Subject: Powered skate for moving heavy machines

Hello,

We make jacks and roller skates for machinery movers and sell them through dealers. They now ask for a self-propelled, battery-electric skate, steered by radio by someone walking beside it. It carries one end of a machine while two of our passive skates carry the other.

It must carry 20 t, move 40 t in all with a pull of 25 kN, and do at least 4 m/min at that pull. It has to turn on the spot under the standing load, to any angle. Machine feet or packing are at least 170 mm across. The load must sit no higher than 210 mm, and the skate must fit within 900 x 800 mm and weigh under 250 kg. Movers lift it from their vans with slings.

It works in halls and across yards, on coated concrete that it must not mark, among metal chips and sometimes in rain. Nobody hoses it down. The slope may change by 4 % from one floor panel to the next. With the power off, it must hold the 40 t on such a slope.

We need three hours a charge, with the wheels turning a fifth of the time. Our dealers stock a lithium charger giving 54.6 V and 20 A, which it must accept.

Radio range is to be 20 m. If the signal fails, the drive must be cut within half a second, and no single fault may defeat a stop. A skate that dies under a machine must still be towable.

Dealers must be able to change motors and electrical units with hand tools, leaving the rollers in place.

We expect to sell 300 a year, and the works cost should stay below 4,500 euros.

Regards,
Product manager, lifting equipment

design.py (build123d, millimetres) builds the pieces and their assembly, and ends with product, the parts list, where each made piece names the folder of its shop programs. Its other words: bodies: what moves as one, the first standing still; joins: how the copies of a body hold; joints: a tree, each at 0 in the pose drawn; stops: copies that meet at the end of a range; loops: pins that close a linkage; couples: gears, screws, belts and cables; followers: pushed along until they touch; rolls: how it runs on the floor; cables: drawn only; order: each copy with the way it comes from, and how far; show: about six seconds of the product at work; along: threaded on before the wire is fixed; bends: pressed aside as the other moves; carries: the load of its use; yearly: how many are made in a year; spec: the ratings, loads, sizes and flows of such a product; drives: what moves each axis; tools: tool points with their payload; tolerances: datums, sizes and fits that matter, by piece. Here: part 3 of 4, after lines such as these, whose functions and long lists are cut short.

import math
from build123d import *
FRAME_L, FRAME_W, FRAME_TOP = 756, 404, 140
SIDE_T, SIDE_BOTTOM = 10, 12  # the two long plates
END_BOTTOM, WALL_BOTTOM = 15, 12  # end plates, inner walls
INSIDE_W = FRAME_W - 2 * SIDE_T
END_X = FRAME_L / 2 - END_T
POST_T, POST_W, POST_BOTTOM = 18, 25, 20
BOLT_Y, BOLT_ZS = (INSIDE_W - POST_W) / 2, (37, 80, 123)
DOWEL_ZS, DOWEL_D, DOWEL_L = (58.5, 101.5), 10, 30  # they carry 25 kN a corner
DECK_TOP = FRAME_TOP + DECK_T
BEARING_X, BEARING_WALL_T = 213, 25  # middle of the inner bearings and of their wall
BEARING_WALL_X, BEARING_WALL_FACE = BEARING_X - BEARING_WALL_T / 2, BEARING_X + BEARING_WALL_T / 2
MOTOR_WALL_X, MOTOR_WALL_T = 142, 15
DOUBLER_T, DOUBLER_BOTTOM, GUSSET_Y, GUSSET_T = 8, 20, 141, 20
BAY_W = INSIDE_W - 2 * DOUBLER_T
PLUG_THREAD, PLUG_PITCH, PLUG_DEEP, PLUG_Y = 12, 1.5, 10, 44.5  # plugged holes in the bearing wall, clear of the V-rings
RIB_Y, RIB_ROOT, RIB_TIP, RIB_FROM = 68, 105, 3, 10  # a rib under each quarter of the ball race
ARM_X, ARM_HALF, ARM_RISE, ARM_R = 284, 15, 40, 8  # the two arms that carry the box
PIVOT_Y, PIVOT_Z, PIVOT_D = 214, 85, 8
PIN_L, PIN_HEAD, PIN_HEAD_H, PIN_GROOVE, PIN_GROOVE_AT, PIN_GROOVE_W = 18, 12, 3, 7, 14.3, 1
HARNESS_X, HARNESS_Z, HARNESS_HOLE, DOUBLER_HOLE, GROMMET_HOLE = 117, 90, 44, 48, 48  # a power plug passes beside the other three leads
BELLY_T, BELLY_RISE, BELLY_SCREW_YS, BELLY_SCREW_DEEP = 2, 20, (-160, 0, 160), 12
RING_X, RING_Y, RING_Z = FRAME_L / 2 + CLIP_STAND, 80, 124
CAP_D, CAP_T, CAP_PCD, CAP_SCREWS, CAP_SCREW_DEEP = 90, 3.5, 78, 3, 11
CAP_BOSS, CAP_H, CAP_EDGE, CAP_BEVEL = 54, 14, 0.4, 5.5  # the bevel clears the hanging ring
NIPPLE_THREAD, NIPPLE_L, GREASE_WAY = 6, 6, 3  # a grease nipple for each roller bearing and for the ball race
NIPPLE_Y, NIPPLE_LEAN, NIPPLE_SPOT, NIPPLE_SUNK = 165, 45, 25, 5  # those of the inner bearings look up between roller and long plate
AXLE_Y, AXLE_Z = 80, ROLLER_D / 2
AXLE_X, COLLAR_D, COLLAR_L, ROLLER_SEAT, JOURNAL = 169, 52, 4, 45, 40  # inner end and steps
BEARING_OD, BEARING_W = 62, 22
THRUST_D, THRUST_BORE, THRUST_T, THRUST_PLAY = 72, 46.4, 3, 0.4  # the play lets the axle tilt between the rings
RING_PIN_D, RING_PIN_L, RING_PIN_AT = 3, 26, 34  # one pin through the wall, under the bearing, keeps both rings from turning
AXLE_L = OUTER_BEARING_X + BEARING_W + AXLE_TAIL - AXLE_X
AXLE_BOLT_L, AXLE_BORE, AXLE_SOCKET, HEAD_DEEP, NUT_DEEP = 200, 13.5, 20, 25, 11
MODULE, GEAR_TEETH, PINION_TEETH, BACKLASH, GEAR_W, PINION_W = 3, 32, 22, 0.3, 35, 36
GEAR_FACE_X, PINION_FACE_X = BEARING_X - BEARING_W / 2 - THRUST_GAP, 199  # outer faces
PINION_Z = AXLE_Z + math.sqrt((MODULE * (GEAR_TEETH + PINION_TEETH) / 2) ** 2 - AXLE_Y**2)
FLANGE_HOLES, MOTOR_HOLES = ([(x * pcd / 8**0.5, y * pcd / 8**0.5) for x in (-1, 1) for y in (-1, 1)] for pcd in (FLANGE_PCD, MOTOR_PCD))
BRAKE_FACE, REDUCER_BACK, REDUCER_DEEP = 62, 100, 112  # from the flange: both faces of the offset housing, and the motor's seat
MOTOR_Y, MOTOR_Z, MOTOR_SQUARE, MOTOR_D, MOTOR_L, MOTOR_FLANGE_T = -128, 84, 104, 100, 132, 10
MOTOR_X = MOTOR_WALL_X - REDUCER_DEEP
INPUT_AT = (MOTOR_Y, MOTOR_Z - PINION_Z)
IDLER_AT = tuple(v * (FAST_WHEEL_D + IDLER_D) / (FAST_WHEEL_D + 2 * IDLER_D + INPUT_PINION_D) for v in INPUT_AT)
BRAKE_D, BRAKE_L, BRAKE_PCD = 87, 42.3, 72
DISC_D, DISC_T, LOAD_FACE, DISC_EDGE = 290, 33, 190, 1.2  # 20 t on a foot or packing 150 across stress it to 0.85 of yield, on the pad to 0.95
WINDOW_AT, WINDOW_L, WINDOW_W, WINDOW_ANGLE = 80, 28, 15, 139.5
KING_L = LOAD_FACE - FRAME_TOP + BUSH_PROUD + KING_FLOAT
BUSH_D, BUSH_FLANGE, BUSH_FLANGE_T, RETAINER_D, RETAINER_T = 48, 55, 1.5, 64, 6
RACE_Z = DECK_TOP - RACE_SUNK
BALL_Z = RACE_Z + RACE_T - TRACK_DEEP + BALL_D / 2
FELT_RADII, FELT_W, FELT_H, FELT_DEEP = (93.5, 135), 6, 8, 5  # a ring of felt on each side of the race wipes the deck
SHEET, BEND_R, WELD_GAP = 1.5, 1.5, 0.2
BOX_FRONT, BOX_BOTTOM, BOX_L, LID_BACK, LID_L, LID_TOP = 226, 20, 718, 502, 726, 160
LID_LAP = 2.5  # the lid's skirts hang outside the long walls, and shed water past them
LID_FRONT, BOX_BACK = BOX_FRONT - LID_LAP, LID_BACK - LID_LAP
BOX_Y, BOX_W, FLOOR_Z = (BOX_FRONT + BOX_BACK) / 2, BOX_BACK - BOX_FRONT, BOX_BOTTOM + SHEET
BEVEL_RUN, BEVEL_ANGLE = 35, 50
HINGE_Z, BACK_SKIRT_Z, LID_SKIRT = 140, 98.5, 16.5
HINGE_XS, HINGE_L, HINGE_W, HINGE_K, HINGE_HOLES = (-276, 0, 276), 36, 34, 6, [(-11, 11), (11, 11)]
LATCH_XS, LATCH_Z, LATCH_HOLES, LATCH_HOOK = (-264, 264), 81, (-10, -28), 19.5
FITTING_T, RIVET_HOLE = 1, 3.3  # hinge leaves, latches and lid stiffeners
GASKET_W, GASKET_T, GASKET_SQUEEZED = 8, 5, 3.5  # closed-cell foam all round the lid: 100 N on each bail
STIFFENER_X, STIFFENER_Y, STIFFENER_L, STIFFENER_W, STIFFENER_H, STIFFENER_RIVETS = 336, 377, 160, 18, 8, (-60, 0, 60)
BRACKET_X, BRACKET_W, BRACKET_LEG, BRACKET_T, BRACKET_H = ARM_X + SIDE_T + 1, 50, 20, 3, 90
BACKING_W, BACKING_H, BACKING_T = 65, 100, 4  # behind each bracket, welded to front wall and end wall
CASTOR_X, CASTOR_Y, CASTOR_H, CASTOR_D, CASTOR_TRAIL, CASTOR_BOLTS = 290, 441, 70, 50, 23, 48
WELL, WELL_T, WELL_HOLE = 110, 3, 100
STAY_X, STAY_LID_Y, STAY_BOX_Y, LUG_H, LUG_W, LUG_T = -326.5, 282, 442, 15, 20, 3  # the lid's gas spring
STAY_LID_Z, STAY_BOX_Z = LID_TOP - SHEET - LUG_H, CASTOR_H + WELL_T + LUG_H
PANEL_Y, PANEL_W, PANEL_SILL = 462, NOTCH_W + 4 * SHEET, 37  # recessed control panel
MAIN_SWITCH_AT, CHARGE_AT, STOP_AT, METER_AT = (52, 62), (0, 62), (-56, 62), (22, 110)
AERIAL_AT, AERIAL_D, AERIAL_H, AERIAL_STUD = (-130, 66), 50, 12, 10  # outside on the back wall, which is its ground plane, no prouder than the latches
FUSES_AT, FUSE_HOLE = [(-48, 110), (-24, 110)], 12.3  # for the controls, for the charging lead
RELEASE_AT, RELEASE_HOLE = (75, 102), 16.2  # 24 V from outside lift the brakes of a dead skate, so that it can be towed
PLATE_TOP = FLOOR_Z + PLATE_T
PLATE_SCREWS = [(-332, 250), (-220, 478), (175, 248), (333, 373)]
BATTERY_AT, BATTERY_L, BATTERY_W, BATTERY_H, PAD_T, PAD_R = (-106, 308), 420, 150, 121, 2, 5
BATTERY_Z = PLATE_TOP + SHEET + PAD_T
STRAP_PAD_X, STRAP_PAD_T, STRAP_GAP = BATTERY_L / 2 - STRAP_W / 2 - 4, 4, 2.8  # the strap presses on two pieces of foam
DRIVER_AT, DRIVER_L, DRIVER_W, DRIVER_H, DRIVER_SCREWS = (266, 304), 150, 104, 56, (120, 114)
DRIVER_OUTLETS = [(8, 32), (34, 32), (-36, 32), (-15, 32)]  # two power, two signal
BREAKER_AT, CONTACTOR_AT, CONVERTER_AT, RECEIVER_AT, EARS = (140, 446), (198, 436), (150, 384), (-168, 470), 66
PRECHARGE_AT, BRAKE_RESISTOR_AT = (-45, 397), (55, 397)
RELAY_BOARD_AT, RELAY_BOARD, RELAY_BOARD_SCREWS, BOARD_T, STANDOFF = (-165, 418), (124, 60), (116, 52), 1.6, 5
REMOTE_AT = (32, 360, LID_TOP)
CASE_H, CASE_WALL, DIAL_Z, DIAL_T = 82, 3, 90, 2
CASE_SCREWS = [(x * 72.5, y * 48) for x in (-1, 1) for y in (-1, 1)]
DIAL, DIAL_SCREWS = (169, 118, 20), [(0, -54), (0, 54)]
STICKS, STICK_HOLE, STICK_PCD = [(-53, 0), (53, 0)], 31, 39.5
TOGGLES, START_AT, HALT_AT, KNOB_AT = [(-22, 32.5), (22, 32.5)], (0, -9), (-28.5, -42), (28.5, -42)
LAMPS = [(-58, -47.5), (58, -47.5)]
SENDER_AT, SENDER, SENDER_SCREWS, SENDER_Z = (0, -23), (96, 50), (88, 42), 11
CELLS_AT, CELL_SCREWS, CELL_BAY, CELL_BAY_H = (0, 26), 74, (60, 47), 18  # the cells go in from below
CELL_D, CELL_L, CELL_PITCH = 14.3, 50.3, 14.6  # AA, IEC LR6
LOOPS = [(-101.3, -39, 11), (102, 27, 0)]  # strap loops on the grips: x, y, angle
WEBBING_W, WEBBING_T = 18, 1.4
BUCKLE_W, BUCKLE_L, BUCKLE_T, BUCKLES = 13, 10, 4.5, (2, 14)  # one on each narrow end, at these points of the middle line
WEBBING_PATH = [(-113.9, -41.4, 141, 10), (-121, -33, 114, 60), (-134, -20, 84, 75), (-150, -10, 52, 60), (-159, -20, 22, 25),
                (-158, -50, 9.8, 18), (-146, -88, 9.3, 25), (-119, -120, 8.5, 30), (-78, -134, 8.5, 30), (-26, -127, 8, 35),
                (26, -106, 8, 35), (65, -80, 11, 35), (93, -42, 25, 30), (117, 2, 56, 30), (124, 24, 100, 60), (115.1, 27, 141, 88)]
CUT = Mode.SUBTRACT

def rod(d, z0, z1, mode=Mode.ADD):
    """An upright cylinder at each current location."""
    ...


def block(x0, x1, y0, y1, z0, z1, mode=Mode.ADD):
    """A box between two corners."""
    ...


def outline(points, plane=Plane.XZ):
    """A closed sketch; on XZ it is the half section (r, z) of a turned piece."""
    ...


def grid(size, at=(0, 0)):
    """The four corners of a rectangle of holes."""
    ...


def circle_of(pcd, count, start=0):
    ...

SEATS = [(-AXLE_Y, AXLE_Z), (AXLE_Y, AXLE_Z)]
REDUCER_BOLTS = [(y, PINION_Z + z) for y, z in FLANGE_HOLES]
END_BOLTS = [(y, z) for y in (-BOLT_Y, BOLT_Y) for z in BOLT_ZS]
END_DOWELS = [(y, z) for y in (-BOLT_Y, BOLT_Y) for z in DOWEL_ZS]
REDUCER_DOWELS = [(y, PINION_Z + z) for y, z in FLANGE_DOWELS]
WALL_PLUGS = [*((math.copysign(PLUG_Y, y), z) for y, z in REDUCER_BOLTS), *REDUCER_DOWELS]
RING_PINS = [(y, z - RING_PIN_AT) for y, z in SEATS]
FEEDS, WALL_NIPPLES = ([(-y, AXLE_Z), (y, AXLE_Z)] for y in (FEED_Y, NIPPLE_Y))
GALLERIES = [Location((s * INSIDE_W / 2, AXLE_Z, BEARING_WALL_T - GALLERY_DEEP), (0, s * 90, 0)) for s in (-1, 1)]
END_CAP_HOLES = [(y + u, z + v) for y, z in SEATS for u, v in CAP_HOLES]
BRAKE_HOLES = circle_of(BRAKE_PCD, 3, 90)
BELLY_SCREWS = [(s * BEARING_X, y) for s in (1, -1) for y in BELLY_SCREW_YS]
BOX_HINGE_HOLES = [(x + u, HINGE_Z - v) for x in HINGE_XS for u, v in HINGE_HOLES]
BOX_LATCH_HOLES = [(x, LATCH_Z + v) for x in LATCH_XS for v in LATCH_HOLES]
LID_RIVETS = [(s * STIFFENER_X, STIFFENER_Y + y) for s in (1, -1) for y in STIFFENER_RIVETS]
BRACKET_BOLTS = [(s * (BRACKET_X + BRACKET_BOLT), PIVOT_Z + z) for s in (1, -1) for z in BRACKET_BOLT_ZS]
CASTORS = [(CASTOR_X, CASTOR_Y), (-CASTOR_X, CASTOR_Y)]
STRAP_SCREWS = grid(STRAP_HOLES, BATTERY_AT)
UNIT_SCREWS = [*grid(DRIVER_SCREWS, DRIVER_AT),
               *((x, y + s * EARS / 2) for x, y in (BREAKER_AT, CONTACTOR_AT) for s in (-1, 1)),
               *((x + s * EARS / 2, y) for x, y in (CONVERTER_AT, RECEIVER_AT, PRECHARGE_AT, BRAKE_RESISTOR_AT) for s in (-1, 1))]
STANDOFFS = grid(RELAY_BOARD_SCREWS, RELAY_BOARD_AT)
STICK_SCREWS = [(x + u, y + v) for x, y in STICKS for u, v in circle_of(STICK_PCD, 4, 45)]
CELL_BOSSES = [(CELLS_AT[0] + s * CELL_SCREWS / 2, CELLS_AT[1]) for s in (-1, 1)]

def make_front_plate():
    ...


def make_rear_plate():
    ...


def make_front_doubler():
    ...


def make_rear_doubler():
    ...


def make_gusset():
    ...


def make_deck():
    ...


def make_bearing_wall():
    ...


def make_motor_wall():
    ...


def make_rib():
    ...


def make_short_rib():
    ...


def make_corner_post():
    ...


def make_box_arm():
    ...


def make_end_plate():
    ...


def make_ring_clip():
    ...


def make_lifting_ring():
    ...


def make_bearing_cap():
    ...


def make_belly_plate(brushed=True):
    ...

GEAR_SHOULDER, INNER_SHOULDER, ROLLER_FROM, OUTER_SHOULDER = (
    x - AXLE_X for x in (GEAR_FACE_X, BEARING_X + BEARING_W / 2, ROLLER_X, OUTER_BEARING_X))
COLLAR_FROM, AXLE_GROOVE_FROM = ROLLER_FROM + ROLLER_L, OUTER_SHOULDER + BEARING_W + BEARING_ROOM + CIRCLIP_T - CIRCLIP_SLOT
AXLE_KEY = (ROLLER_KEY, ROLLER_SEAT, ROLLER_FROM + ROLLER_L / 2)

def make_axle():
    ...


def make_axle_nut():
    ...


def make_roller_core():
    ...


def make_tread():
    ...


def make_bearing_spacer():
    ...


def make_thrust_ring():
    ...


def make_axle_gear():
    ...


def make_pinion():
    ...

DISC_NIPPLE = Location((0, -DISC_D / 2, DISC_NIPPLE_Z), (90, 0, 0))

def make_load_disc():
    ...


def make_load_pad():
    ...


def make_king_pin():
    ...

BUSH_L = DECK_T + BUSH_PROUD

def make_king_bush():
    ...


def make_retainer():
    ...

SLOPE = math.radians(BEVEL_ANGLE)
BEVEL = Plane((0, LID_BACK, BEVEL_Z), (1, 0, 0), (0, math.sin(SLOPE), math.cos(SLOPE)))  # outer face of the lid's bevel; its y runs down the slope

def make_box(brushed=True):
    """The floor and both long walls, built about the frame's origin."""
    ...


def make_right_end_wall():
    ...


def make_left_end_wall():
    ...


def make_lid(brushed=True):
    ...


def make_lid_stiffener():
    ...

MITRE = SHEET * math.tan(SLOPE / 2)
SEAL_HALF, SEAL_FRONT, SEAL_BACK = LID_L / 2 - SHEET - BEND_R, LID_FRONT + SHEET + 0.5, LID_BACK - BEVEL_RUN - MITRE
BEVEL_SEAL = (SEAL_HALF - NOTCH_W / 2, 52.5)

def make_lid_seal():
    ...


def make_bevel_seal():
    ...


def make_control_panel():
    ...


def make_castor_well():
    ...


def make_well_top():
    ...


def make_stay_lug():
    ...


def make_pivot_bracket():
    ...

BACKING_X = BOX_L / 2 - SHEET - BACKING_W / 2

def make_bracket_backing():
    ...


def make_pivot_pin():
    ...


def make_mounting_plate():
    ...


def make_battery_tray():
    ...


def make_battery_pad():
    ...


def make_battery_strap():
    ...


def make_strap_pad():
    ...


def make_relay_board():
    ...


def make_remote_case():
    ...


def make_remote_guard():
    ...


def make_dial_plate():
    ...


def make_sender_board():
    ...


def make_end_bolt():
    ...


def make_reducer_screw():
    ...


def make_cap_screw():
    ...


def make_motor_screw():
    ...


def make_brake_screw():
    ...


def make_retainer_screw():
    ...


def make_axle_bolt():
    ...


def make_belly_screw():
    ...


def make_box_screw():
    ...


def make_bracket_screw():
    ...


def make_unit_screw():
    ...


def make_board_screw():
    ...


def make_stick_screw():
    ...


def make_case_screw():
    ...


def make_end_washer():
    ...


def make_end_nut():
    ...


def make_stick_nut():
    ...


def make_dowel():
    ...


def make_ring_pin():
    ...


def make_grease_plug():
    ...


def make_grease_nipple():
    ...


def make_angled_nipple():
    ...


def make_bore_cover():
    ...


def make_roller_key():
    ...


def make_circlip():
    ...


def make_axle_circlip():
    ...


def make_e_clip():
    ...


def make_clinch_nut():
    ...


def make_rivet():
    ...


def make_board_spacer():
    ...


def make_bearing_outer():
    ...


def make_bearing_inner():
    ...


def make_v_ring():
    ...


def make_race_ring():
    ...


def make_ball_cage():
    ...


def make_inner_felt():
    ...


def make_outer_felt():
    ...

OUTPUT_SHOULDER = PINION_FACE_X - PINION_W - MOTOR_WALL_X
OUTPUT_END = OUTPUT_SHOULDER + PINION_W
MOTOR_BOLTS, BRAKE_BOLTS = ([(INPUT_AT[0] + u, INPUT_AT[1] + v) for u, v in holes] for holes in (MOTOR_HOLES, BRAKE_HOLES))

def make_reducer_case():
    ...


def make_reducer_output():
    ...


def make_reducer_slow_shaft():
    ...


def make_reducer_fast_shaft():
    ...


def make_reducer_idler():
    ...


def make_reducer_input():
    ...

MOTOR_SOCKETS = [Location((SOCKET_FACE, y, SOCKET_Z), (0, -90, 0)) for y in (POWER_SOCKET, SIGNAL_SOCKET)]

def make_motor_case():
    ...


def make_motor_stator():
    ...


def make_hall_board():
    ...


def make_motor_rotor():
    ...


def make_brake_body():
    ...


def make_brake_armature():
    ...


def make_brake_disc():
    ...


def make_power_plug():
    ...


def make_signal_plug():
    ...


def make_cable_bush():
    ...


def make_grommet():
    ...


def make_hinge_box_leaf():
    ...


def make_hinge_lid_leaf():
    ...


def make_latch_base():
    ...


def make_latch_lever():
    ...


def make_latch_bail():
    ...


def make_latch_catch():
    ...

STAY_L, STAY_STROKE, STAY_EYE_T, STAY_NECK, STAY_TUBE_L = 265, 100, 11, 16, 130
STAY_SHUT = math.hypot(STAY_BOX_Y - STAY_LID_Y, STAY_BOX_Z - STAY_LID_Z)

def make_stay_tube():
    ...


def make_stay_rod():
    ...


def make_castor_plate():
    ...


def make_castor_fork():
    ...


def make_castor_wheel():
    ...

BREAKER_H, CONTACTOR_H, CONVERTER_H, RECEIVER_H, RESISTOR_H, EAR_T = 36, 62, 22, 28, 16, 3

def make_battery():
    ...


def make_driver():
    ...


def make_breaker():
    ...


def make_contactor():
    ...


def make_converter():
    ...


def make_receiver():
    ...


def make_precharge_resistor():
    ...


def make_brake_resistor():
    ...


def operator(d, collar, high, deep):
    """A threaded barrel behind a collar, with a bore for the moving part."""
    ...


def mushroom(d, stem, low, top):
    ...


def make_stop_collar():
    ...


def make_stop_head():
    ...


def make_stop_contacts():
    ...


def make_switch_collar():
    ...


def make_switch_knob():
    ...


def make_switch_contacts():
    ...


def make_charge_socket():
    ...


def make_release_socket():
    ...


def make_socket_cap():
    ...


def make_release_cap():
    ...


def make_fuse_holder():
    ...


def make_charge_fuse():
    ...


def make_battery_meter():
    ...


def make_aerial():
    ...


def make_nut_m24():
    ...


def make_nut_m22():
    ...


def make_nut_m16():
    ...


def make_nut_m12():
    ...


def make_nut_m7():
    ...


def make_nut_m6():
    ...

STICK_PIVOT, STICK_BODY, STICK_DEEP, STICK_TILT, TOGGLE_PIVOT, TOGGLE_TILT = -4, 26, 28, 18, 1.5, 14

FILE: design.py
def make_stick_base():
    with BuildPart() as base:
        rod(46, 0, 3)
        chamfer(base.edges().group_by(Axis.Z)[-1], 0.5)
        rod(STICK_HOLE - 0.5, -DIAL_T, 0)
        rod(STICK_BODY, -STICK_DEEP, 0)  # a socket passes beside it to the nuts
        with Locations(*circle_of(STICK_PCD, 4, 45)):
            Hole(1.6)
        with Locations((0, 0, STICK_PIVOT)):
            Sphere(6.05, mode=CUT)
            reach, tilt = 3 - STICK_PIVOT, math.radians(STICK_TILT)
            Cone(2.5 / math.cos(tilt), 2.5 / math.cos(tilt) + reach * math.tan(tilt), reach, align=(Align.CENTER, Align.CENTER, Align.MIN), mode=CUT)
    return base.part


def make_stick_boot():
    folds = [(16.4, 3), (16.4, 7), (13.5, 7.6), (13.2, 12), (10.4, 12.6), (10, 17), (7.3, 17.6), (7, 22), (4.4, 23), (3.8, 32)]
    with BuildPart() as boot:
        revolve(outline([*folds, (2.5, 32), *((max(r - 1.2, 2.5), z - 1 * (z > 3)) for r, z in folds[-2::-1])]), Axis.Z)
    return boot.part


def make_stick_lever():
    with BuildPart() as lever:
        with Locations((0, 0, STICK_PIVOT)):
            Sphere(6)
        rod(5, STICK_PIVOT, 32)
        rod(9, 32, 44)
        chamfer(lever.edges().group_by(Axis.Z)[-1], 0.8)
        rod(3.4, 41, 44, CUT)
    return lever.part


def make_toggle_body():
    with BuildPart() as body:
        block(-8, 8, -12, 12, -22, -DIAL_T)
        rod(12, -DIAL_T, 5)
        with Locations((0, 0, TOGGLE_PIVOT)):
            Sphere(3.05, mode=CUT)
        rod(5.2, TOGGLE_PIVOT, 5, CUT)
    return body.part


def make_toggle_lever():
    with BuildPart() as lever:  # under its rubber hood
        revolve(outline([(0, TOGGLE_PIVOT), (1.6, TOGGLE_PIVOT), (1.6, 5.6), (5.4, 6.6), (5.2, 10), (3, 14), (2.8, 24), (1.8, 26), (0, 26)]), Axis.Z)
        with Locations((0, 0, TOGGLE_PIVOT)):
            Sphere(3)
    return lever.part


def make_start_body():
    return operator(16, 18, 2, 24)


def make_start_button():
    with BuildPart() as button:
        rod(9.6, -4, 2.4)
        chamfer(button.edges().group_by(Axis.Z)[-1], 0.4)
    return button.part


def make_halt_body():
    return operator(16, 20, 7, 28)


def make_halt_head():
    return mushroom(26, 9.6, 13, 25)


def make_speed_pot():
    with BuildPart() as pot:
        rod(16.5, -10.5, -DIAL_T)
        rod(7, -DIAL_T, 4)
        rod(6.05, 0, 4, CUT)
    return pot.part


def make_speed_shaft():
    with BuildPart() as shaft:
        rod(6, 0.05, 15)
        block(-3, 3, 1.5, 3, 6, 15, CUT)
    return shaft.part


def make_speed_knob():
    with BuildPart() as knob:
        revolve(outline([(3, 4.5), (6.8, 4.5), (6.8, 7), (5.5, 8), (4.6, 19), (0, 19), (0, 15), (3, 15)]), Axis.Z)
        block(-2.6, 2.6, 1.5, 3, 6, 15)
    return knob.part


def make_speed_cap():
    with BuildPart() as cap:
        rod(7.5, 19, 20.2)
        chamfer(cap.edges().group_by(Axis.Z)[-1], 0.5)
    return cap.part


def lamp():
    with BuildPart() as body:
        rod(8, 0, 1.5)
        rod(6, -14, 0)
        with Locations((0, 0, 1.5)):
            Sphere(2.6)
    return body.part


def make_red_lamp():
    return lamp()


def make_green_lamp():
    return lamp()


COVER_T, CELL_Z = 1.2, CELL_BAY_H - 1.5 - CELL_D / 2
CELL_ROOM = (CELL_BAY[0] - 2.4, CELL_BAY[1] - 2.4)
CELL_PLACES = [Location((0, k * CELL_PITCH, CELL_Z), (0, 90 if k else -90, 0)) * Pos(0, 0, -CELL_L / 2) for k in (-1, 0, 1)]


def make_cell_holder():
    with BuildPart() as holder:
        with BuildSketch(Plane.XY.offset(0.3)):
            RectangleRounded(*CELL_BAY, 1.5)
        extrude(amount=CELL_BAY_H - 0.3)
        block(-CELL_SCREWS / 2 - 4, CELL_SCREWS / 2 + 4, -5, 5, SENDER_Z, SENDER_Z + BOARD_T)  # screw ears
        with BuildSketch():
            Rectangle(*CELL_ROOM)
        extrude(amount=CELL_Z + CELL_D / 2, mode=CUT)
        with Locations(*CELL_PLACES):  # contact spring and plate
            rod(8, (CELL_L - CELL_BAY[0]) / 2 + 0.5, 0)
            rod(8, CELL_L, (CELL_L + CELL_BAY[0]) / 2 - 0.5)
        with Locations((-CELL_SCREWS / 2, 0), (CELL_SCREWS / 2, 0)):
            Hole(1.6)
    return holder.part

def make_cell_cover():
    with BuildPart() as cover:
        with BuildSketch(Plane.XY.offset(0.3)):
            Rectangle(*CELL_ROOM)
            with Locations((CELL_ROOM[0] / 2, 0)):
                Rectangle(4, 10, mode=CUT)  # for a fingernail
        extrude(amount=COVER_T)
    return cover.part


def make_cell():
    with BuildPart() as cell:
        rod(CELL_D, 0, CELL_L - 1.2)
        chamfer(cell.edges().filter_by(GeomType.CIRCLE), 0.4)
        rod(5.1, CELL_L - 1.2, CELL_L)
    return cell.part


def make_strap_loop():
    with BuildPart() as loop:
        with BuildSketch(Plane.XZ):
            with Locations((0, 142.3)):
                RectangleRounded(19 + 2 * WEBBING_T, 7.4 + 2 * WEBBING_T, 0.8 + WEBBING_T)
                RectangleRounded(19, 7.4, 0.8, mode=CUT)
        extrude(amount=4.5, both=True)
    return loop.part


def across_webbing(k):
    """The plane of the strap's section at the k-th point of its middle line."""
    points = [Vector(*row[:3]) for row in WEBBING_PATH]
    along = (points[min(k + 1, len(points) - 1)] - points[max(k - 1, 0)]).normalized()
    outward, lean = along.cross(Vector(0, 0, 1)).normalized(), math.radians(WEBBING_PATH[k][3])
    return Plane(points[k], outward * math.sin(lean) + outward.cross(along) * math.cos(lean), along)


def make_neck_strap():
    count = len(WEBBING_PATH)
    with BuildPart() as strap:
        for k in range(count):
            narrow = min(k, count - 1 - k) < 3
            with BuildSketch(across_webbing(k)):
                Rectangle(WEBBING_W / 2 if narrow else WEBBING_W, WEBBING_T)
        loft()
        with BuildSketch(*[across_webbing(k) for k in BUCKLES]):
            RectangleRounded(BUCKLE_W, BUCKLE_T, 1.5)
        extrude(amount=BUCKLE_L / 2, both=True)
    return strap.part


# ================================================ Where things stand ================================================
def across(x, y=0, z=0):
    """A place whose z points along +x, and whose x and y are the frame's y and z."""
    return Pos(x, y, z) * Plane.YZ.location


def front(x, y, z):
    """A place on an upright face that looks toward -y."""
    return Pos(x, y, z) * Plane.XZ.location


def back(x, y, z):
    """A place on an upright face that looks toward +y."""
    return Pos(x, y, z) * Rot(-90, 0, 0)


def mesh_angle(y):
    """How far an axle is turned, so that its gear's gap meets the pinion's tooth."""
    line = math.degrees(math.atan2(AXLE_Z - PINION_Z, y))
    return (line + 180 + 180 / GEAR_TEETH + line * PINION_TEETH / GEAR_TEETH) % (360 / GEAR_TEETH)


def key_place(key, seat, z):
    return Plane((seat / 2 - key[3], 0, z), (0, 0, 1), (1, 0, 0)).location


FLIP = Rot(0, 180, 0)
SIDES = [Rot(0, 0, 0), Rot(0, 0, 180)]  # the left drive is the right one turned half round
AXLES = [side * across(AXLE_X, y, z) * Rot(0, 0, mesh_angle(y)) for side in SIDES for y, z in SEATS]
BEARINGS = [a * Pos(0, 0, z) for z in (INNER_SHOULDER - BEARING_W, OUTER_SHOULDER) for a in AXLES]
ROLLER_ENDS = [a * Pos(0, 0, ROLLER_FROM) * FLIP for a in AXLES] + [a * Pos(0, 0, COLLAR_FROM) for a in AXLES]
REDUCERS = [side * across(MOTOR_WALL_X, 0, PINION_Z) for side in SIDES]
MOTORS = [side * across(MOTOR_X, MOTOR_Y, MOTOR_Z) for side in SIDES]
BRAKES = [r * Pos(*INPUT_AT, -BRAKE_FACE) for r in REDUCERS]
GEARS = [a * Pos(0, 0, GEAR_SHOULDER - GEAR_W) for a in AXLES]
DISC = Location((0, 0, LOAD_FACE - DISC_T), (0, 0, WINDOW_ANGLE))
RINGS = [side * across(RING_X, y, RING_Z) for side in SIDES for y in (-RING_Y, RING_Y)]
PIVOTS = [Pos(0, PIVOT_Y, PIVOT_Z) * side * across(ARM_X) for side in SIDES]
STAY_LUGS = [across(STAY_X, STAY_BOX_Y, STAY_BOX_Z), across(STAY_X, STAY_LID_Y, STAY_LID_Z) * Rot(0, 0, 180)]
STAY_PINS = [across(STAY_X + LUG_T, y, z) * FLIP for y, z in ((STAY_BOX_Y, STAY_BOX_Z), (STAY_LID_Y, STAY_LID_Z))]
STAY = Plane((STAY_X - 0.2 - STAY_EYE_T / 2, STAY_BOX_Y, STAY_BOX_Z), (1, 0, 0), (0, STAY_LID_Y - STAY_BOX_Y, STAY_LID_Z - STAY_BOX_Z)).location
CASTOR_PLACES = [Location((x, y, CASTOR_H), (0, 0, -90)) for x, y in CASTORS]
BEVEL_SEALS = [BEVEL.location * Pos(s * (SEAL_HALF - BEVEL_SEAL[0] / 2), MITRE + BEVEL_SEAL[1] / 2 - BEVEL_RUN / math.cos(SLOPE), -SHEET - GASKET_T)
               for s in (1, -1)]
LATCHES = [Plane((x, BOX_BACK, LATCH_Z), (0, 0, 1), (0, 1, 0)).location for x in LATCH_XS]
OUTLETS = [across(DRIVER_AT[0] - DRIVER_L / 2, DRIVER_AT[1] + y, PLATE_TOP + z) for y, z in DRIVER_OUTLETS]
MAIN_SWITCH, CHARGE, STOP, METER, RELEASE = (back(x, PANEL_Y, z) for x, z in (MAIN_SWITCH_AT, CHARGE_AT, STOP_AT, METER_AT, RELEASE_AT))
AERIAL = back(AERIAL_AT[0], BOX_BACK, AERIAL_AT[1])
FUSE, CHARGE_FUSE = (back(x, PANEL_Y, z) for x, z in FUSES_AT)
BEHIND_PANEL = Pos(0, 0, -SHEET) * FLIP
REMOTE = Pos(*REMOTE_AT)
DIAL_FACE = REMOTE * Pos(0, 0, DIAL_Z)
UNDER_DIAL = Pos(0, 0, -DIAL_T) * FLIP
BOARD_Z = PLATE_TOP + STANDOFF

if __name__ == "__main__":
    def at(places, piece):
        return [place * piece for place in places]

    def on_sides(x, holes):
        return [side * across(x, y, z) for side in SIDES for y, z in holes]

    def on_dial(points, lift=0):
        return [DIAL_FACE * Pos(x, y, lift) for x, y in points]

    assembly = Compound(children=[
        Pos(0, 0, FRAME_TOP) * make_deck(),  # Deck-1
        front(0, SIDE_T - FRAME_W / 2, 0) * make_front_plate(),  # Front plate-1
        front(0, FRAME_W / 2, 0) * make_rear_plate(),  # Rear plate-1
        front(0, -BAY_W / 2, 0) * make_front_doubler(),  # Front doubler-1
        front(0, INSIDE_W / 2, 0) * make_rear_doubler(),  # Rear doubler-1
        *at([side * front(0, s * (GUSSET_Y + GUSSET_T / 2), 0) for side in SIDES for s in (-1, 1)], make_gusset()),  # Gusset
        *at(on_sides(BEARING_WALL_X, [(0, 0)]), make_bearing_wall()),  # Bearing wall
        *at(on_sides(MOTOR_WALL_X, [(0, 0)]), make_motor_wall()),  # Motor wall
        *at([side * front(0, SIDE_T / 2 + RIB_Y, FRAME_TOP) for side in SIDES], make_rib()),  # Rib
        *at([side * front(0, SIDE_T / 2 - RIB_Y, FRAME_TOP) for side in SIDES], make_short_rib()),  # Short rib
        *at([side * across(END_X - POST_T / 2) * turn * Pos(BOLT_Y, 0) for side in SIDES for turn in (FLIP, Pos())], make_corner_post()),  # Corner post
        *at([across(x, PIVOT_Y, PIVOT_Z) for x in (ARM_X, -ARM_X - SIDE_T)], make_box_arm()),  # Box arm
        *at(on_sides(END_X, [(0, 0)]), make_end_plate()),  # End plate
        *at(RINGS, make_ring_clip()),  # Ring clip
        *at(RINGS, make_lifting_ring()),  # Lifting ring
        *at(on_sides(FRAME_L / 2, SEATS), make_bearing_cap()),  # Bearing cap
        *at(on_sides(FRAME_L / 2 + CAP_T, END_CAP_HOLES), make_cap_screw()),  # Cap screw
        *at(on_sides(END_X - DOWEL_L / 2, END_DOWELS) + on_sides(MOTOR_WALL_X - DOWEL_L / 2, REDUCER_DOWELS), make_dowel()),  # Dowel
        *at(on_sides(FRAME_L / 2, END_BOLTS), make_end_bolt()),  # End bolt
        *at([p * FLIP for p in on_sides(END_X - POST_T, END_BOLTS)], make_end_washer()),  # End washer
        *at([p * FLIP for p in on_sides(END_X - POST_T - 2, END_BOLTS)], make_end_nut()),  # End nut
        Pos(0, 0, WALL_BOTTOM - BELLY_T) * make_belly_plate(),  # Belly plate-1
        *at([Pos(x, y, WALL_BOTTOM - BELLY_T) * FLIP for x, y in BELLY_SCREWS], make_belly_screw()),  # Belly screw
        back(HARNESS_X, FRAME_W / 2, HARNESS_Z) * make_cable_bush(),  # Cable bush-1
        *at(on_sides(FRAME_L / 2 + CAP_H, SEATS) + [DISC * DISC_NIPPLE], make_grease_nipple()),  # Grease nipple
        *at(on_sides(BEARING_WALL_FACE - NIPPLE_SUNK, WALL_NIPPLES), make_angled_nipple()),  # Angled nipple

        *at(AXLES, make_axle()),  # Axle
        *at([a * Pos(0, 0, ROLLER_FROM) for a in AXLES], make_roller_core()),  # Roller core
        *at([a * Pos(0, 0, ROLLER_FROM) for a in AXLES], make_tread()),  # Tread
        *at([a * key_place(*AXLE_KEY) for a in AXLES], make_roller_key()),  # Roller key
        *at([a * Pos(0, 0, GEAR_SHOULDER) for a in AXLES], make_bearing_spacer()),  # Bearing spacer
        *at(on_sides(GEAR_FACE_X + THRUST_PLAY, SEATS) + on_sides(BEARING_X + BEARING_W / 2, SEATS), make_thrust_ring()),  # Thrust ring
        *at(on_sides(BEARING_X - RING_PIN_L / 2, RING_PINS), make_ring_pin()),  # Ring pin
        *at(ROLLER_ENDS, make_v_ring()),  # V-ring
        *at(BEARINGS, make_bearing_outer()),  # Bearing outer
        *at(BEARINGS, make_bearing_inner()),  # Bearing inner
        *at([a * Pos(0, 0, AXLE_GROOVE_FROM + 0.05) for a in AXLES], make_axle_circlip()),  # Axle circlip
        *at(GEARS, make_axle_gear()),  # Axle gear
        *at(GEARS, make_axle_nut()),  # Axle nut
        *at([a * Pos(0, 0, AXLE_L - HEAD_DEEP) for a in AXLES], make_axle_bolt()),  # Axle bolt
        *at([r * Pos(0, 0, OUTPUT_SHOULDER) for r in REDUCERS], make_pinion()),  # Pinion
        *at([r * Pos(0, 0, OUTPUT_END + 0.05) for r in REDUCERS], make_circlip()),  # Circlip

        *at(REDUCERS, make_reducer_case()),  # Reducer case
        *at(REDUCERS, make_reducer_output()),  # Reducer output
        *at(REDUCERS, make_reducer_slow_shaft()),  # Reducer slow shaft
        *at(REDUCERS, make_reducer_fast_shaft()),  # Reducer fast shaft
        *at([r * Pos(*IDLER_AT) for r in REDUCERS], make_reducer_idler()),  # Reducer idler
        *at([r * Pos(*INPUT_AT) for r in REDUCERS], make_reducer_input()),  # Reducer input
        *at(on_sides(MOTOR_WALL_X + MOTOR_WALL_T, REDUCER_BOLTS), make_reducer_screw()),  # Reducer screw
        *at(on_sides(BEARING_WALL_FACE, WALL_PLUGS) + [side * across(BEARING_WALL_X) * mouth for side in SIDES for mouth in GALLERIES],
            make_grease_plug()),  # Grease plug
        *at(on_sides(BEARING_WALL_FACE, [(0, PINION_Z)]), make_bore_cover()),  # Bore cover
        *at(MOTORS, make_motor_case()),  # Motor case
        *at(MOTORS, make_motor_stator()),  # Motor stator
        *at([m * Pos(0, 0, 12 - MOTOR_L) for m in MOTORS], make_hall_board()),  # Hall board
        *at(MOTORS, make_motor_rotor()),  # Motor rotor
        *at([m * Pos(u, v, -MOTOR_FLANGE_T) * FLIP for m in MOTORS for u, v in MOTOR_HOLES], make_motor_screw()),  # Motor screw
        *at(BRAKES, make_brake_body()),  # Brake body
        *at(BRAKES, make_brake_armature()),  # Brake armature
        *at(BRAKES, make_brake_disc()),  # Brake disc
        *at([b * Pos(u, v, BRAKE_L) for b in BRAKES for u, v in BRAKE_HOLES], make_brake_screw()),  # Brake screw
        *at([m * MOTOR_SOCKETS[0] for m in MOTORS] + OUTLETS[:2], make_power_plug()),  # Power plug
        *at([m * MOTOR_SOCKETS[1] for m in MOTORS] + OUTLETS[2:], make_signal_plug()),  # Signal plug

        Pos(0, 0, DECK_TOP - BUSH_L) * make_king_bush(),  # King bush-1
        *at([Pos(0, 0, RACE_Z), Pos(0, 0, 2 * BALL_Z - RACE_Z) * FLIP], make_race_ring()),  # Race ring
        Pos(0, 0, BALL_Z) * make_ball_cage(),  # Ball cage-1
        DISC * make_load_disc(),  # Load disc-1
        DISC * Pos(0, 0, FELT_DEEP - FELT_H) * make_inner_felt(),  # Inner felt-1
        DISC * Pos(0, 0, FELT_DEEP - FELT_H) * make_outer_felt(),  # Outer felt-1
        DISC * Pos(0, 0, DISC_T) * make_load_pad(),  # Load pad-1
        Pos(0, 0, LOAD_FACE - KING_L) * make_king_pin(),  # King pin-1
        Pos(0, 0, LOAD_FACE - KING_L - RETAINER_T) * make_retainer(),  # Retainer-1
        Pos(0, 0, LOAD_FACE - KING_L - RETAINER_T) * FLIP * make_retainer_screw(),  # Retainer screw-1

        Pos(0, 0, 0) * make_box(),  # Box-1
        Pos(0, 0, 0) * make_right_end_wall(),  # Right end wall-1
        Pos(0, 0, 0) * make_left_end_wall(),  # Left end wall-1
        Pos(0, 0, 0) * make_control_panel(),  # Control panel-1
        *at([Pos(x, y) for x, y in CASTORS], make_castor_well()),  # Castor well
        *at(CASTOR_PLACES, make_well_top()),  # Well top
        *at(CASTOR_PLACES, make_castor_plate()),  # Castor plate
        *at(CASTOR_PLACES, make_castor_fork()),  # Castor fork
        *at(CASTOR_PLACES, make_castor_wheel()),  # Castor wheel
        *at([Location((BRACKET_X, BOX_FRONT, PIVOT_Z), (180, 0, 0)), Location((-BRACKET_X, BOX_FRONT, PIVOT_Z), (0, 0, 180))],
            make_pivot_bracket()),  # Pivot bracket
        *at([Pos(0, BOX_FRONT + SHEET, PIVOT_Z) * Rot(0, turn, 0) * back(BACKING_X, 0, 0) for turn in (0, 180)], make_bracket_backing()),  # Bracket backing
        *at([front(x, BOX_FRONT - BRACKET_T, z) for x, z in BRACKET_BOLTS], make_bracket_screw()),  # Bracket screw
        *at([back(x, BOX_FRONT + SHEET + BACKING_T, z) for x, z in BRACKET_BOLTS]
            + [c * Pos(u, v, WELL_T) for c in CASTOR_PLACES for u, v in grid((CASTOR_BOLTS, CASTOR_BOLTS))], make_clinch_nut()),  # Clinch nut
        *at(PIVOTS + STAY_PINS, make_pivot_pin()),  # Pivot pin
        *at([p * Location((0, 0, PIN_GROOVE_AT + 0.05), (0, 0, -90)) for p in PIVOTS + STAY_PINS], make_e_clip()),  # E-clip
        *at(STAY_LUGS, make_stay_lug()),  # Stay lug
        STAY * make_stay_rod(),  # Stay rod-1
        STAY * Pos(0, 0, STAY_SHUT) * FLIP * make_stay_tube(),  # Stay tube-1
        front(HARNESS_X, BOX_FRONT, HARNESS_Z) * make_grommet(),  # Grommet-1
        *at([*(c * Pos(u, v, -2) * FLIP for c in CASTOR_PLACES for u, v in grid((CASTOR_BOLTS, CASTOR_BOLTS))),
             *(Pos(x, y, BOX_BOTTOM) * FLIP for x, y in PLATE_SCREWS)], make_box_screw()),  # Box screw
        Pos(0, 0, 0) * make_lid(),  # Lid-1
        *at([Pos(s * STIFFENER_X, STIFFENER_Y, LID_TOP - SHEET) for s in (1, -1)], make_lid_stiffener()),  # Lid stiffener
        Pos(0, (SEAL_FRONT + SEAL_BACK) / 2, LID_TOP - SHEET - GASKET_T) * make_lid_seal(),  # Lid seal-1
        *at(BEVEL_SEALS, make_bevel_seal()),  # Bevel seal
        *at([front(x, BOX_FRONT, HINGE_Z) for x in HINGE_XS], make_hinge_box_leaf()),  # Hinge box leaf
        *at([front(x, BOX_FRONT, HINGE_Z) for x in HINGE_XS], make_hinge_lid_leaf()),  # Hinge lid leaf
        *at(LATCHES, make_latch_base()),  # Latch base
        *at(LATCHES, make_latch_lever()),  # Latch lever
        *at(LATCHES, make_latch_bail()),  # Latch bail
        *at([latch * Pos(LATCH_HOOK, 0, LID_LAP) for latch in LATCHES], make_latch_catch()),  # Latch catch
        *at([*(Pos(x, y, LID_TOP) for x, y in LID_RIVETS), *(front(x, BOX_FRONT - FITTING_T, z) for x, z in BOX_HINGE_HOLES),
             *(back(x, BOX_BACK + FITTING_T, z) for x, z in BOX_LATCH_HOLES)], make_rivet()),  # Rivet

        Pos(0, 0, FLOOR_Z) * make_mounting_plate(),  # Mounting plate-1
        Pos(*BATTERY_AT, PLATE_TOP) * make_battery_tray(),  # Battery tray-1
        Pos(*BATTERY_AT, PLATE_TOP + SHEET) * make_battery_pad(),  # Battery pad-1
        Pos(*BATTERY_AT, BATTERY_Z) * make_battery(),  # Battery-1
        Pos(*BATTERY_AT, PLATE_TOP + SHEET) * make_battery_strap(),  # Battery strap-1
        *at([Pos(*BATTERY_AT, BATTERY_Z + BATTERY_H) * Pos(s * STRAP_PAD_X, 0, STRAP_GAP - STRAP_PAD_T) for s in (-1, 1)], make_strap_pad()),  # Strap pad
        Pos(*DRIVER_AT, PLATE_TOP) * make_driver(),  # Driver-1
        Pos(*BREAKER_AT, PLATE_TOP) * make_breaker(),  # Breaker-1
        Pos(*CONTACTOR_AT, PLATE_TOP) * make_contactor(),  # Contactor-1
        Pos(*CONVERTER_AT, PLATE_TOP) * make_converter(),  # Converter-1
        Pos(*RECEIVER_AT, PLATE_TOP) * make_receiver(),  # Receiver-1
        Pos(*PRECHARGE_AT, PLATE_TOP) * make_precharge_resistor(),  # Precharge resistor-1
        Pos(*BRAKE_RESISTOR_AT, PLATE_TOP) * make_brake_resistor(),  # Brake resistor-1
        *at([Pos(x, y, PLATE_TOP + EAR_T) for x, y in UNIT_SCREWS] + [Pos(x, y, PLATE_TOP + 2 * SHEET) for x, y in STRAP_SCREWS],
            make_unit_screw()),  # Unit screw
        *at([Pos(x, y, PLATE_TOP) for x, y in STANDOFFS], make_board_spacer()),  # Board spacer
        Pos(*RELAY_BOARD_AT, BOARD_Z) * make_relay_board(),  # Relay board-1
        *at([Pos(x, y, BOARD_Z + BOARD_T) for x, y in STANDOFFS], make_board_screw()),  # Board screw
        STOP * make_stop_collar(),  # Stop collar-1
        STOP * make_stop_head(),  # Stop head-1
        STOP * make_stop_contacts(),  # Stop contacts-1
        MAIN_SWITCH * make_switch_collar(),  # Switch collar-1
        MAIN_SWITCH * make_switch_knob(),  # Switch knob-1
        MAIN_SWITCH * make_switch_contacts(),  # Switch contacts-1
        *at([STOP * BEHIND_PANEL, MAIN_SWITCH * BEHIND_PANEL], make_nut_m22()),  # Nut M22
        CHARGE * make_charge_socket(),  # Charge socket-1
        CHARGE * make_socket_cap(),  # Socket cap-1
        CHARGE * BEHIND_PANEL * make_nut_m24(),  # Nut M24-1
        RELEASE * make_release_socket(),  # Release socket-1
        RELEASE * make_release_cap(),  # Release cap-1
        FUSE * make_fuse_holder(),  # Fuse holder-1
        CHARGE_FUSE * make_charge_fuse(),  # Charge fuse-1
        METER * make_battery_meter(),  # Battery meter-1
        AERIAL * make_aerial(),  # Aerial-1

        REMOTE * make_remote_case(),  # Remote case-1
        REMOTE * make_remote_guard(),  # Remote guard-1
        DIAL_FACE * Pos(0, 0, -DIAL_T) * make_dial_plate(),  # Dial plate-1
        *at([REMOTE * Pos(x, y, CASE_H + 3) for x, y in CASE_SCREWS] + on_dial(DIAL_SCREWS)
            + [REMOTE * Pos(x, y, SENDER_Z + BOARD_T) for x, y in grid(SENDER_SCREWS, SENDER_AT) + CELL_BOSSES], make_case_screw()),  # Case screw
        REMOTE * Pos(*SENDER_AT, SENDER_Z) * make_sender_board(),  # Sender board-1
        REMOTE * Pos(*CELLS_AT) * make_cell_holder(),  # Cell holder-1
        REMOTE * Pos(*CELLS_AT) * make_cell_cover(),  # Cell cover-1
        *at([REMOTE * Pos(*CELLS_AT) * place for place in CELL_PLACES], make_cell()),  # Cell
        *at(on_dial(STICKS), make_stick_base()),  # Stick base
        *at(on_dial(STICKS), make_stick_boot()),  # Stick boot
        *at(on_dial(STICKS), make_stick_lever()),  # Stick lever
        *at(on_dial(STICK_SCREWS, 3), make_stick_screw()),  # Stick screw
        *at([p * UNDER_DIAL for p in on_dial(STICK_SCREWS)], make_stick_nut()),  # Stick nut
        *at(on_dial(TOGGLES), make_toggle_body()),  # Toggle body
        *at(on_dial(TOGGLES), make_toggle_lever()),  # Toggle lever

        *at([p * Rot(0, 0, 30) for p in on_dial(TOGGLES)] + [FUSE * BEHIND_PANEL, CHARGE_FUSE * BEHIND_PANEL], make_nut_m12()),  # Nut M12
        DIAL_FACE * Pos(*START_AT) * make_start_body(),  # Start body-1
        DIAL_FACE * Pos(*START_AT) * make_start_button(),  # Start button-1
        DIAL_FACE * Pos(*HALT_AT) * make_halt_body(),  # Halt body-1
        DIAL_FACE * Pos(*HALT_AT) * make_halt_head(),  # Halt head-1
        *at([p * UNDER_DIAL for p in on_dial([START_AT, HALT_AT])] + [RELEASE * BEHIND_PANEL], make_nut_m16()),  # Nut M16
        DIAL_FACE * Pos(*KNOB_AT) * make_speed_pot(),  # Speed pot-1
        DIAL_FACE * Pos(*KNOB_AT) * make_speed_shaft(),  # Speed shaft-1
        DIAL_FACE * Pos(*KNOB_AT) * make_nut_m7(),  # Nut M7-1
        DIAL_FACE * Pos(*KNOB_AT) * make_speed_knob(),  # Speed knob-1
        DIAL_FACE * Pos(*KNOB_AT) * make_speed_cap(),  # Speed cap-1
        DIAL_FACE * Pos(*LAMPS[0]) * make_red_lamp(),  # Red lamp-1
        DIAL_FACE * Pos(*LAMPS[1]) * make_green_lamp(),  # Green lamp-1
        *at([p * UNDER_DIAL for p in on_dial(LAMPS)] + [AERIAL * BEHIND_PANEL], make_nut_m6()),  # Nut M6
        *at([REMOTE * Location((x, y, 0), (0, 0, turn)) for x, y, turn in LOOPS], make_strap_loop()),  # Strap loop
        REMOTE * make_neck_strap(),  # Neck strap-1
    ])


# ================================================ The product ================================================
def n(name, *numbers):
    """Copies by number; a range counts as all its numbers."""
    return [f"{name}-{k}" for number in numbers for k in (number if isinstance(number, range) else [number])]


def every(name, count):
    return n(name, range(1, count + 1))


def part(name, count, k):
    """The k-th run of count copies."""
    return n(name, range((k - 1) * count + 1, k * count + 1))


def made(name, material, finish):
    return {name: {"folder": name.lower().replace(" ", "_"), "material": material, "finish": finish}}


def unit(bought, material, finish, grams, threads=(), **more):
    return {"bought": bought, "material": material, "finish": finish, "grams": grams, **({"threads": list(threads)} if threads else {}), **more}


def thread(d, pitch, z0, z1, at=(0, 0), male=False):
    return {"male": male, "d": d, "pitch": pitch, "from": [*at, z0], "to": [*at, z1]}


def panel_nut(d, pitch, high, grams):
    return unit(f"panel nut M{d}x{pitch}", "brass", "nickel plated", grams, [thread(d, pitch, 0, high)])


def point(place, *local):
    return [round(v, 3) for v in (place * Pos(*local)).position]


def put(copies, way, travel, **more):
    return {"put": copies, "from": list(way), "travel": travel, **more}


def lead(copies, *path, **more):
    return {"put": copies, "path": [list(move) for move in path], **more}


def hinge(name, on, moves, at, axis, **more):
    return {"name": name, "type": "hinge", "on": on, "moves": moves, "at": list(at), "axis": list(axis), **more}


def button(name, on, at, axis, travel, pair):
    return {"name": name, "type": "slide", "on": on, "moves": name, "at": at, "axis": list(axis), "range": [0, travel], "holds_by": pair}


X, Y, UP, DOWN, NEAR = (1, 0, 0), (0, 1, 0), (0, 0, 1), (0, 0, -1), (0, -1, 0)
LEFT = (-1, 0, 0)
S355, S690, STAINLESS, YELLOW = "structural steel S355", "structural steel S690", "stainless steel 304", "#dfe92e paint"
REDUCER = ("heavy-duty planetary reducer 175:1 with an offset helical input stage, 120 flange with two dowel holes, four case-hardened planets, "
           "700 N m rated and 1400 N m short-time, splined shaft 8 x 36 x 40, second input end for a brake, lip seals")
MOTOR = "brushless dc motor 48 V 1500 W 3000 rpm, 6000 rpm at most, 104 flange, Hall sensors"
BRAKE = "spring-applied brake 4 N m, 24 V, bore 14, 87 x 42.3, flange"
BEARING = "self-aligning toroidal roller bearing C 4908 V, 40 x 62 x 22"
TURNTABLE = "thrust ball bearing 200 x 250 x 23, ground races, 540 kN static"
GAS_SPRING = "gas spring 6/15, stroke 100, length 265, 80 N, eyes 8.1 x 11"
CASTOR = "swivel castor, top plate 60 x 60, 50 x 20 nylon, 50 kg"
HINGE, LATCH = "offset butt hinge 36 x 34 x 1, stainless", "toggle latch 60 x 20, wire bail, stainless, 500 N"
STOP_BUTTON = "latching mushroom stop switch for a 22 mm hole, head 40, 2 NC, 10 A"
ISOLATOR = "rotary battery isolator switch 22 mm, 60 V 200 A"
SOCKET = "keyed charging socket 24 mm with a rubber cap, 2 poles and an interlock contact, 60 V 25 A"
RELEASE_SOCKET = "keyed panel socket 16 mm with a rubber cap, 2 poles, 24 V 5 A"
STICK = "single-axis Hall joystick with boot, spring return, two opposed outputs of 10 to 90 %, 3.3 V"
TOGGLE = "toggle switch M12 with rubber hood, on-off, 3 A"
START, HALT = "stainless start push button for a 16 mm hole, 1 NO, 3 A", "latching mushroom stop switch for a 16 mm hole, head 26, 2 NC, 3 A"
POT, KNOB = "rotary potentiometer 16 mm, 10k linear, D shaft, M7", "control knob 13.5 x 15 with cap, for 6 mm D shaft"
HOLDER = "flush battery holder for 3 x AA, with snap cover and leads"
STRAP = "neck strap of 18 mm webbing with two end loops and slide buckles"

pieces = {
    **{k: v for name in ("Deck", "Front plate", "Rear plate", "Front doubler", "Rear doubler", "Bearing wall", "Motor wall", "Gusset", "Rib",
                         "Short rib", "Corner post", "End plate")
       for k, v in made(name, S690, YELLOW).items()},
    **{k: v for name in ("Box arm", "Ring clip", "Lifting ring", "Bearing cap") for k, v in made(name, S355, YELLOW).items()},
    **made("Belly plate", "mild steel S235", YELLOW),
    **made("Axle", "alloy steel 42CrMo4", "bright steel"),
    **made("Axle nut", "alloy steel 42CrMo4", "blackened steel"),
    **made("Roller core", "steel C45", "grey steel"),
    **made("Tread", "rubber", "#33221c plastic"),  # cast polyurethane, 70 Shore D
    **made("Bearing spacer", "steel C45", "blackened steel"),
    **made("Thrust ring", "phosphor bronze", "bronze"),
    **made("Axle gear", "case-hardening steel 16MnCr5", "blackened steel"),
    **made("Pinion", "case-hardening steel 16MnCr5", "blackened steel"),
    **made("Load disc", "steel C45", "#666c7a steel"),
    **made("Load pad", "rubber", "black rubber"),  # cast polyurethane, 70 Shore A
    **made("King pin", "steel C45", "#666c7a steel"),
    **made("King bush", "phosphor bronze", "bronze"),
    **made("Retainer", S355, "zinc steel"),
    **{k: v for name in ("Box", "Right end wall", "Left end wall", "Lid", "Lid stiffener", "Control panel", "Castor well", "Well top",
                         "Pivot bracket", "Pivot pin", "Battery tray", "Battery strap", "Stay lug", "Bracket backing")
       for k, v in made(name, STAINLESS, "stainless steel").items()},
    **made("Mounting plate", "aluminium 5052-H32", "aluminium"),
    **made("Battery pad", "rubber EPDM", "black rubber"),
    **made("Lid seal", "foam", "black foam"),
    **made("Bevel seal", "foam", "black foam"),
    **made("Strap pad", "foam", "black foam"),
    **made("Relay board", "FR4", "green"),
    **made("Sender board", "FR4", "green"),
    **made("Remote case", "ABS", "#aaa8b8 plastic"),
    **made("Remote guard", "TPU", "#3f8ae0 plastic"),
    **made("Dial plate", "aluminium 5052-H32", "#5c5e64 paint"),
    **{name: {"bought": size, "finish": "blackened steel"} for name, size in (
        ("End bolt", "ISO10642 M10x55"), ("End washer", "ISO7089 M10"), ("End nut", "ISO7040 M10"), ("Reducer screw", "ISO10642 M10x30"),
        ("Cap screw", "ISO10642 M4x12"), ("Motor screw", "ISO4762 M8x20"), ("Brake screw", "ISO4762 M4x50"),
        ("Retainer screw", "ISO4762 M12x25"), ("Axle bolt", f"ISO4762 M12x{AXLE_BOLT_L}"), ("Case screw", "TAPPING 2.9x9.5"))},
    **{name: {"bought": size} for name, size in (
        ("Belly screw", "ISO7380 M5x12"), ("Box screw", "ISO7380 M6x10"), ("Unit screw", "ISO7380 M4x8"), ("Board screw", "ISO7045 M3x12"),
        ("Stick screw", "ISO7045 M3x10"), ("Stick nut", "ISO10511 M3"), ("E-clip", "DIN6799 7"), ("Clinch nut", "CLINCH M6"), ("Cell", "CELL AA"),
        ("Bracket screw", "ISO7380 M6x12"), ("Ring pin", f"ISO2338 {RING_PIN_D}x{RING_PIN_L}"))},
    "Grease plug": unit("taper screw plug DIN906 M12x1.5, steel, hexagon socket 6", "mild steel S235", "blackened steel", 6.9,
                        [thread(PLUG_THREAD, PLUG_PITCH, 0, -PLUG_DEEP, male=True)]),
    "Grease nipple": unit("flush grease nipple DIN 3405 A M6, hexagon 7", "mild steel S235", "zinc steel", 2, [thread(6, 1, 0, -NIPPLE_L, male=True)]),
    "Angled nipple": unit("angled grease nipple with a DIN 71412 cone head, M6, hexagon 9", "mild steel S235", "zinc steel", 6.1,
                          [thread(6, 1, 0, -NIPPLE_L, male=True)]),
    "Bore cover": unit("gearbox end cap VK 75 x 7, coated steel", "steel DC01", "black", 50),
    "Roller key": unit("parallel key DIN6885 A 14 x 9 x 110, steel C45", "steel C45", "bright steel", 106),
    "Dowel": unit("hardened dowel pin 10 m6 x 30, steel, ISO 8734", "hardened steel, 60 HRC", "ground steel", 18.5),
    "Circlip": unit("shaft circlip DIN 471 36 x 1.75, groove 34 x 1.85", "spring steel", "blackened spring steel", 5, flexible=True),
    "Axle circlip": unit("shaft circlip DIN 471 40 x 1.75, groove 37.5 x 1.85", "spring steel", "blackened spring steel", 6, flexible=True),
    "Rivet": unit("stainless closed-end blind rivet 3.2 x 6, dome, grip 0.5 to 3", STAINLESS, "stainless steel", 0.6, set=True),
    "Board spacer": unit("round spacer M3 x 5, bore 3.2, outside 6, nylon", "PA6", "white plastic", 0.1),
    "Bearing outer": unit(BEARING, "bearing steel 100Cr6", "ground steel", 190),
    "Bearing inner": unit(BEARING, "bearing steel 100Cr6", "ground steel", 60),
    "V-ring": unit("V-ring seal 72 x 9, NBR", "rubber NBR", "black rubber", 7),
    "Race ring": unit(TURNTABLE, "bearing steel 100Cr6", "ground steel", 830),
    "Ball cage": unit(TURNTABLE, "bearing steel 100Cr6", "ground steel", 700),
    "Inner felt": unit("felt sealing ring 181 x 193 x 8, oiled", "felt", "grey fabric", 9),
    "Outer felt": unit("felt sealing ring 264 x 276 x 8, oiled", "felt", "grey fabric", 13),
    "Reducer case": unit(REDUCER, "steel ring gear and flange, aluminium input housing", "grey paint", 6000,
                         [*(thread(10, 1.5, 0, -16, p) for p in FLANGE_HOLES), *(thread(8, 1.25, -REDUCER_DEEP, 12 - REDUCER_DEEP, p) for p in MOTOR_BOLTS),
                          *(thread(4, 0.7, -BRAKE_FACE, -BRAKE_FACE - 10, p) for p in BRAKE_BOLTS)]),
    "Reducer output": unit(REDUCER, "steel", "bright steel", 2800),
    "Reducer slow shaft": unit(REDUCER, "steel", "bright steel", 1050),
    "Reducer fast shaft": unit(REDUCER, "steel", "bright steel", 850),
    "Reducer idler": unit(REDUCER, "steel", "bright steel", 330),
    "Reducer input": unit(REDUCER, "steel", "bright steel", 130),
    "Motor case": unit(MOTOR, "aluminium", "black paint", 1200),
    "Motor stator": unit(MOTOR, "electrical steel and copper", "copper", 2700),
    "Hall board": unit(MOTOR, "FR4", "green", 10),
    "Motor rotor": unit(MOTOR, "steel", "bright steel", 1300),
    "Brake body": unit(BRAKE, "mild steel S235", "zinc steel", 876),
    "Brake armature": unit(BRAKE, "mild steel S235", "grey steel", 207),
    "Brake disc": unit(BRAKE, "steel hub, aluminium disc with linings", "black", 80),
    "Power plug": unit("keyed push-pull motor plug, 3 poles, 60 V 80 A", "PA6", "orange plastic", 35),
    "Signal plug": unit("keyed push-pull plug, 8 poles, 3 A", "PA6", "black plastic", 15),
    "Cable bush": unit("snap-in cable bush 44 x 40 x 18 for 10 mm plate, nylon", "PA6", "black plastic", 6),
    "Grommet": unit("split rubber grommet for a 48 mm hole and four cables, 1.5 mm panel", "rubber", "black rubber", 14, flexible=True),
    "Hinge box leaf": unit(HINGE, STAINLESS, "stainless steel", 9),
    "Hinge lid leaf": unit(HINGE, STAINLESS, "stainless steel", 6),
    "Latch base": unit(LATCH, STAINLESS, "stainless steel", 4.6),
    "Latch lever": unit(LATCH, STAINLESS, "stainless steel", 6.6),
    "Latch bail": unit(LATCH, "stainless spring steel 301", "stainless steel", 3.1),
    "Latch catch": unit("catch plate for toggle latch 60, 20 wide, stainless, 600 N", STAINLESS, "stainless steel", 2.5),
    "Stay tube": unit(GAS_SPRING, "mild steel S235", "black paint", 72),
    "Stay rod": unit(GAS_SPRING, "steel C45", "chrome", 38),
    "Castor plate": unit(CASTOR, "zinc steel", "zinc steel", 86),
    "Castor fork": unit(CASTOR, "zinc steel", "zinc steel", 93),
    "Castor wheel": unit(CASTOR, "PA6", "black plastic", 40),
    "Battery": unit("lithium-ion battery pack 48 V 60 Ah, 13S, 200 A, with protection board, thermistor and two handles", "PVC", "blue plastic", 16500),
    "Driver": unit("dual-channel brushless motor driver 48 V, 2 x 80 A, current and heat limit, field weakening, brake chopper that runs off its bus, "
                   "outputs for contactor and brake relay, inputs that trip on a broken wire", "aluminium", "black anodised aluminium", 1500),
    "Breaker": unit("dc circuit breaker 60 V 160 A, surface mount", "PBT-GF30 V0", "black plastic", 130),
    "Contactor": unit("dc contactor 48 V 200 A, coil 24 V 6 W", "PBT-GF30 V0", "grey plastic", 430),
    "Converter": unit("dc-dc converter 48 V to 24 V 3 A", "aluminium", "aluminium", 90),
    "Receiver": unit("radio receiver 433 MHz, LoRa (RFM96), paired by address, 24 V, two analogue outputs, start and run contacts, and two stop contacts "
                     "that open 30 ms after a stop telegram or 0.2 s after the last good one", "ABS", "yellow plastic", 70),
    "Precharge resistor": unit("wire-wound resistor 100 ohm 50 W, aluminium housed", "aluminium", "aluminium", 40),
    "Brake resistor": unit("wire-wound resistor 0.33 ohm 50 W, 300 J a pulse, aluminium housed", "aluminium", "aluminium", 40),
    "Stop collar": unit(STOP_BUTTON, "PA6", "yellow plastic", 14, [thread(22, 1.5, -14, 0, male=True)]),
    "Stop head": unit(STOP_BUTTON, "PA6", "red plastic", 14),
    "Stop contacts": unit(STOP_BUTTON, "PA6", "grey plastic", 28),
    "Switch collar": unit(ISOLATOR, "PA6", "black plastic", 20, [thread(22, 1.5, -14, 0, male=True)]),
    "Switch knob": unit(ISOLATOR, "PA6", "red plastic", 15),
    "Switch contacts": unit(ISOLATOR, "PA6", "black plastic", 150),
    "Charge socket": unit(SOCKET, "zinc", "nickel plated", 35, [thread(24, 1, -14, 0, male=True)]),
    "Socket cap": unit(SOCKET, "rubber", "black rubber", 4.5),
    "Release socket": unit(RELEASE_SOCKET, "zinc", "nickel plated", 12, [thread(16, 1, -10, 0, male=True)]),
    "Release cap": unit(RELEASE_SOCKET, "rubber", "black rubber", 2),
    "Charge fuse": unit("panel fuse holder M12 with 6.3 x 32 fuse, 25 A, 80 V dc", "PBT-GF30 V0", "black plastic", 8, [thread(12, 1, -10, 0, male=True)]),
